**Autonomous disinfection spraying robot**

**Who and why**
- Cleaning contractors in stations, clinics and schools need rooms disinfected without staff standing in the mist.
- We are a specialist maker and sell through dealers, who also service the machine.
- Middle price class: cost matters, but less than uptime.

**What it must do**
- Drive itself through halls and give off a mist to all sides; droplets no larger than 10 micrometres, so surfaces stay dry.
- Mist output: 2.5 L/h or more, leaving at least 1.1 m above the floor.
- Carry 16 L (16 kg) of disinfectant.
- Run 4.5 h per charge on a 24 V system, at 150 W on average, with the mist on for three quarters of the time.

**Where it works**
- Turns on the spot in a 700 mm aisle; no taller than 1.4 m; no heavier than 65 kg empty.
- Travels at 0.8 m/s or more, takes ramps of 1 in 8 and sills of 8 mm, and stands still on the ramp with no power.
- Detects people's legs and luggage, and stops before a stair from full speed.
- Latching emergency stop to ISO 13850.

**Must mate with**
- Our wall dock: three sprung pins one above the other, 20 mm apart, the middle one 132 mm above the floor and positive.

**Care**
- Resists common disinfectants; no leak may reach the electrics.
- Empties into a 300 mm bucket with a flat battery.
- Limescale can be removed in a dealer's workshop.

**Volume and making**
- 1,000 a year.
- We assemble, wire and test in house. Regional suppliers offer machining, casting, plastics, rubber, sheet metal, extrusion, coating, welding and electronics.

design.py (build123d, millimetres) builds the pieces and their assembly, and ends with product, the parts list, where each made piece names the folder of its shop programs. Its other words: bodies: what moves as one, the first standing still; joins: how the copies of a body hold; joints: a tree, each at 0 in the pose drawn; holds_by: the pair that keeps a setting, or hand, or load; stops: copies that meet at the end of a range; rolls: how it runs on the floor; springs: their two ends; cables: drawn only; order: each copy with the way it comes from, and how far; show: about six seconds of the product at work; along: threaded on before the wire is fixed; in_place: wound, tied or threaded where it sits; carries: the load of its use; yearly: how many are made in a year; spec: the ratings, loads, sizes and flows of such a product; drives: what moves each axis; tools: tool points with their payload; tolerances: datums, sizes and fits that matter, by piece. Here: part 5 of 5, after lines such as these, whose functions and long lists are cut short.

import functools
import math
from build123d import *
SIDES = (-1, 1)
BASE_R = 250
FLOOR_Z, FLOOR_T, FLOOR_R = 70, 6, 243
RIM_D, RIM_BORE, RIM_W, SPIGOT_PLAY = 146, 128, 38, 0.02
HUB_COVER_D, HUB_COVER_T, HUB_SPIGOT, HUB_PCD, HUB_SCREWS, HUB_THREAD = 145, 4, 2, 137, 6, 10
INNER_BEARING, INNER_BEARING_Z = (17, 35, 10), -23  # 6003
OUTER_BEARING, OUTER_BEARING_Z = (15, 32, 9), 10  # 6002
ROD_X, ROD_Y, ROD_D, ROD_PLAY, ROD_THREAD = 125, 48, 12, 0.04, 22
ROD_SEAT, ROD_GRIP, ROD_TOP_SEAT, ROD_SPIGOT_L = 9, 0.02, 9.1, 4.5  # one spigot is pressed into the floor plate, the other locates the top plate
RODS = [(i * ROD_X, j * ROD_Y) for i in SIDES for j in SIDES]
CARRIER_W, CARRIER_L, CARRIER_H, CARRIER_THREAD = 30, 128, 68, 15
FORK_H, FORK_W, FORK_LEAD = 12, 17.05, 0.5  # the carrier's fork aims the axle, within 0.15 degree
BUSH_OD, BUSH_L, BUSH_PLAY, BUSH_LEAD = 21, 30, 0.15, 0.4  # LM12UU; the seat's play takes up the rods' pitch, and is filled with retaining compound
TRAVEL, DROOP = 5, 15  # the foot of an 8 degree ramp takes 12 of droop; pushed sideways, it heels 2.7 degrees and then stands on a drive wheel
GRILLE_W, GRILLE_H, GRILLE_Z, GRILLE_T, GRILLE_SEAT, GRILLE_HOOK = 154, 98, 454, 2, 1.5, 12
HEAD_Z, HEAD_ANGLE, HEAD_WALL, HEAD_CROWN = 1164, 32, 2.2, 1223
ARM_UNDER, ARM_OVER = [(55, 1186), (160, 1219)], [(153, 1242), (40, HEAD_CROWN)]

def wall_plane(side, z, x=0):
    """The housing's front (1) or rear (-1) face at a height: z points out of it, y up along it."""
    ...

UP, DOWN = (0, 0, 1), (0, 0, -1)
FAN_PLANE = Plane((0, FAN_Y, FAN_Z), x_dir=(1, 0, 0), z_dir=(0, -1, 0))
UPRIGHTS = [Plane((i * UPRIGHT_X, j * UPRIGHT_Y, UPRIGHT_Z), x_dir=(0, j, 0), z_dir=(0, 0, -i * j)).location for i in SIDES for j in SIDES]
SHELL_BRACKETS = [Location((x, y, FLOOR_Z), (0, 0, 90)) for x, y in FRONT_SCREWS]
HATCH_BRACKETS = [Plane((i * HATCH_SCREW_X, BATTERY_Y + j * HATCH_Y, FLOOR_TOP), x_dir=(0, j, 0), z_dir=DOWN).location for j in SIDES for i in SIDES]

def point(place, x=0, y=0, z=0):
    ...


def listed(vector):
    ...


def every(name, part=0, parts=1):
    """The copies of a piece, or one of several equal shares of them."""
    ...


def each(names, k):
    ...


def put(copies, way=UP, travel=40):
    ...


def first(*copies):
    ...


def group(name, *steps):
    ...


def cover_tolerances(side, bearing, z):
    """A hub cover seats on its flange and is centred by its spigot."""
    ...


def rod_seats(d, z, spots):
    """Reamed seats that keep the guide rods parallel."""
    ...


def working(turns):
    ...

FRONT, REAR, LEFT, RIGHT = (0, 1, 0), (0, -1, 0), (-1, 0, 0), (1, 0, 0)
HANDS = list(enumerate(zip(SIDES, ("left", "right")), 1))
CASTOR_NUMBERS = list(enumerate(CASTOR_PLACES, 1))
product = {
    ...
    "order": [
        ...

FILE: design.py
        group("module", first("Tank-1"), put(every("Chamber insert"), DOWN), put("Valve washer-3", UP, 220), put("Drain flange-1", UP, 220), put("Hose tail-1", DOWN), put("Tank cover-1"), put("Tank vent-1"),
              put("Baffle-1", DOWN, 60), put(every("Baffle screw"), DOWN), put("@valves", DOWN), put("Valve nut-1", UP, 220), put("@tank switch", DOWN, 60),
              put("Chamber gasket-1", DOWN, 140), put("@chamber", DOWN, 150), put(every("Chamber screw"), DOWN),
              put("@left cradle", DOWN, 220), put("@right cradle", DOWN, 220), put(every("Cradle screw"), DOWN), put(every("Drain tap"), DOWN),
              put("Lower housing-1", UP, 340), put("Upper housing-1", UP, 210), put(every("Housing screw")), put(every("Keeper")), put(["Display-1", "Level window-1"], FRONT)),
        *[group(f"{hand} lid", first(f"{hand.capitalize()} lid-1"), put(every("Lid magnet", k - 1, 2), DOWN)) for k, (_, hand) in HANDS],
        group("grille", first("Grille-1"), put("Air filter-1", -wall_plane(-1, GRILLE_Z).z_dir)),
        group("mast", first("Head bowl-1"), put("Head top-1"), put("Mast-1", DOWN), put("Collar-1", DOWN, 130), put("Mast seal-1", DOWN, 80)),
        group("strap", first("Battery strap-1"), put("Battery pad-1", DOWN, 110), put(every("Cable clamp", 0, 2), LEFT), put(every("Cable clamp", 1, 2), RIGHT)),
        first("Floor plate-1"), put("Floor grommet-1"), put("Edge guard-1", FRONT), put(every("Guide rod")), put(every("Rod bolt, thread lock", 0, 2), DOWN), put(every("Buffer", 0, 2), UP, 150),
        *[put(each(["Castor plate", "Castor fork", "Castor wheel"], k), DOWN) for k, _ in CASTOR_NUMBERS], put(every("Castor screw, thread lock"), DOWN),
        put("@board bracket"), put(every("Board bracket screw, thread lock"), DOWN),
        *[step for k, way in enumerate([DOWN] * len(SHELL_BRACKETS) + [UP] * len(HATCH_BRACKETS), 1) for step in (put(f"@bracket {k}", way), put(f"Bracket screw-{k}", way))],
        put("Battery hatch-2"), put(every("Hatch screw, thread lock", 1, 2), FRONT),
        *[step for k in range(len(UPRIGHTS)) for step in (put(f"@upright {k + 1}"), put(every("Floor screw, thread lock", k, len(UPRIGHTS)), DOWN))],
        put("@strap", UP, 150), put(every("Strap screw, thread lock")), put("Motor driver-1", UP, 150), put(every("Driver screw, thread lock")),
        *[put(f"@wheel unit {k}", UP, 150) for k, _ in HANDS], put(every("Buffer", 1, 2), UP, 60), put(every("Stop sleeve"), UP, 60), put(every("Spring"), UP, 100),
        # The frame stands on blocks and the wheels hang; the top plate's weight sinks it to within 4 of its place, and the rods' bolts draw it home
        put("@top plate", UP, 60), put(every("Rod bolt, thread lock", 1, 2)), put(every("Top plate screw, thread lock")), put("Base cover-1", UP, 60), put(every("Cover screw")),
        put("Shell plug-1", FRONT), put("@front shell", FRONT, 280), put(every("Front shell screw"), FRONT),
        *[put(f"@ranger {k}", REAR, 260) for k, _ in HANDS],  # their nuts are nipped up on the front shell before the rear shell goes on
        put("@deck", UP, 60), put(every("Post screw, thread lock", 1, 2)), put("@drip tray", UP, 130), put("@skirt", UP, 90),
        {"put": ["LED light ring-1"], "in_place": "wound"},

        # The rear of the base is still open: the leads from deck and skirt are plugged into the boards there
        put("Battery-1", REAR, 350), put("Battery hatch-1", REAR, 120), put(every("Hatch screw, thread lock", 0, 2), REAR), put("Battery plug-1", REAR),
        put("@rear shell", REAR, 260), put(every("Rear shell screw"), REAR),
        {"put": ["Module plug-1"], "path": [[12, 0, 0], [0, -50, 20], [0, 0, 130]]},
        put("@module", UP, 170), put(every("Module screw", 0, 2), LEFT, 60), put(every("Module screw", 1, 2), RIGHT, 60), put("@grille", wall_plane(-1, GRILLE_Z).z_dir),
        put("Strainer-1", UP, 80), put("Fill cap-1", UP, 60), put("@mast", UP, 100),
        *[{"put": [f"@{hand} lid"], "path": [[0, 0, 40], [side * 200, 0, 0]]} for _, (side, hand) in HANDS],
        put("Spare key-1", REAR), {"put": ["Key ring-1"], "in_place": "opened"},
    ],
    "tolerances": {
        "Inner hub cover": cover_tolerances(-1, INNER_BEARING, INNER_BEARING_Z), "Outer hub cover": cover_tolerances(1, OUTER_BEARING, OUTER_BEARING_Z),
        "Rim": {"general": "ISO 2768-mK", "datums": [[0, HUB_PCD / 2, RIM_W / 2], [0, RIM_BORE / 2, 0]], "features": [{"at": [0, RIM_BORE / 2, 0], "size": "H7"}]},
        "Carrier": {"general": "ISO 2768-mK", "datums": [[0, 0, 0]], "features": rod_seats(BUSH_OD + BUSH_PLAY, CARRIER_H - BUSH_L, [(0, side * ROD_Y) for side in SIDES])
                    + [{"at": [0, side * FORK_W / 2, -FORK_H / 2], "place": 0.02} for side in SIDES]},
        "Floor plate": {"general": "ISO 2768-mK", "datums": [[0, 0, FLOOR_T]], "features": rod_seats(ROD_SEAT, FLOOR_T / 2, RODS)},
    },
    "show": [
        {"light": True, "move": working(1), "seconds": 0.5, "steady": True},
        {"move": {"roll": 600, **working(4)}, "seconds": 1.5, "steady": True},
        {"move": {"roll": 800, "left suspension": TRAVEL, "right suspension": TRAVEL, "float": 12, **working(5)}, "seconds": 0.5, "steady": True},
        {"move": {"roll": 1000, "left suspension": 0, "right suspension": 0, "float": 0, **working(6)}, "seconds": 0.5, "steady": True},
        {"move": {"roll": 950, **{f"castor swivel {k}": 180 for k, _ in CASTOR_NUMBERS}, **working(8)}, "seconds": 1, "steady": True},
        {"move": {"roll": 200, **working(12)}, "seconds": 2, "steady": True},
    ],
    "spec": {"size": [2 * BASE_R, None, ARM_OVER[0][1]], "grams": 55000, "volts": 24, "watts": 150, "run_hours": 4.5,
             "flows": [{"of": "air", "in": listed(point(FAN_PLANE.location, 15, 15, -12)), "out": listed(point(Rot(0, 0, HEAD_ANGLE), ARM_OVER[0][0] - 15, 0, HEAD_CROWN + 3)), "bore": 15}]},
}
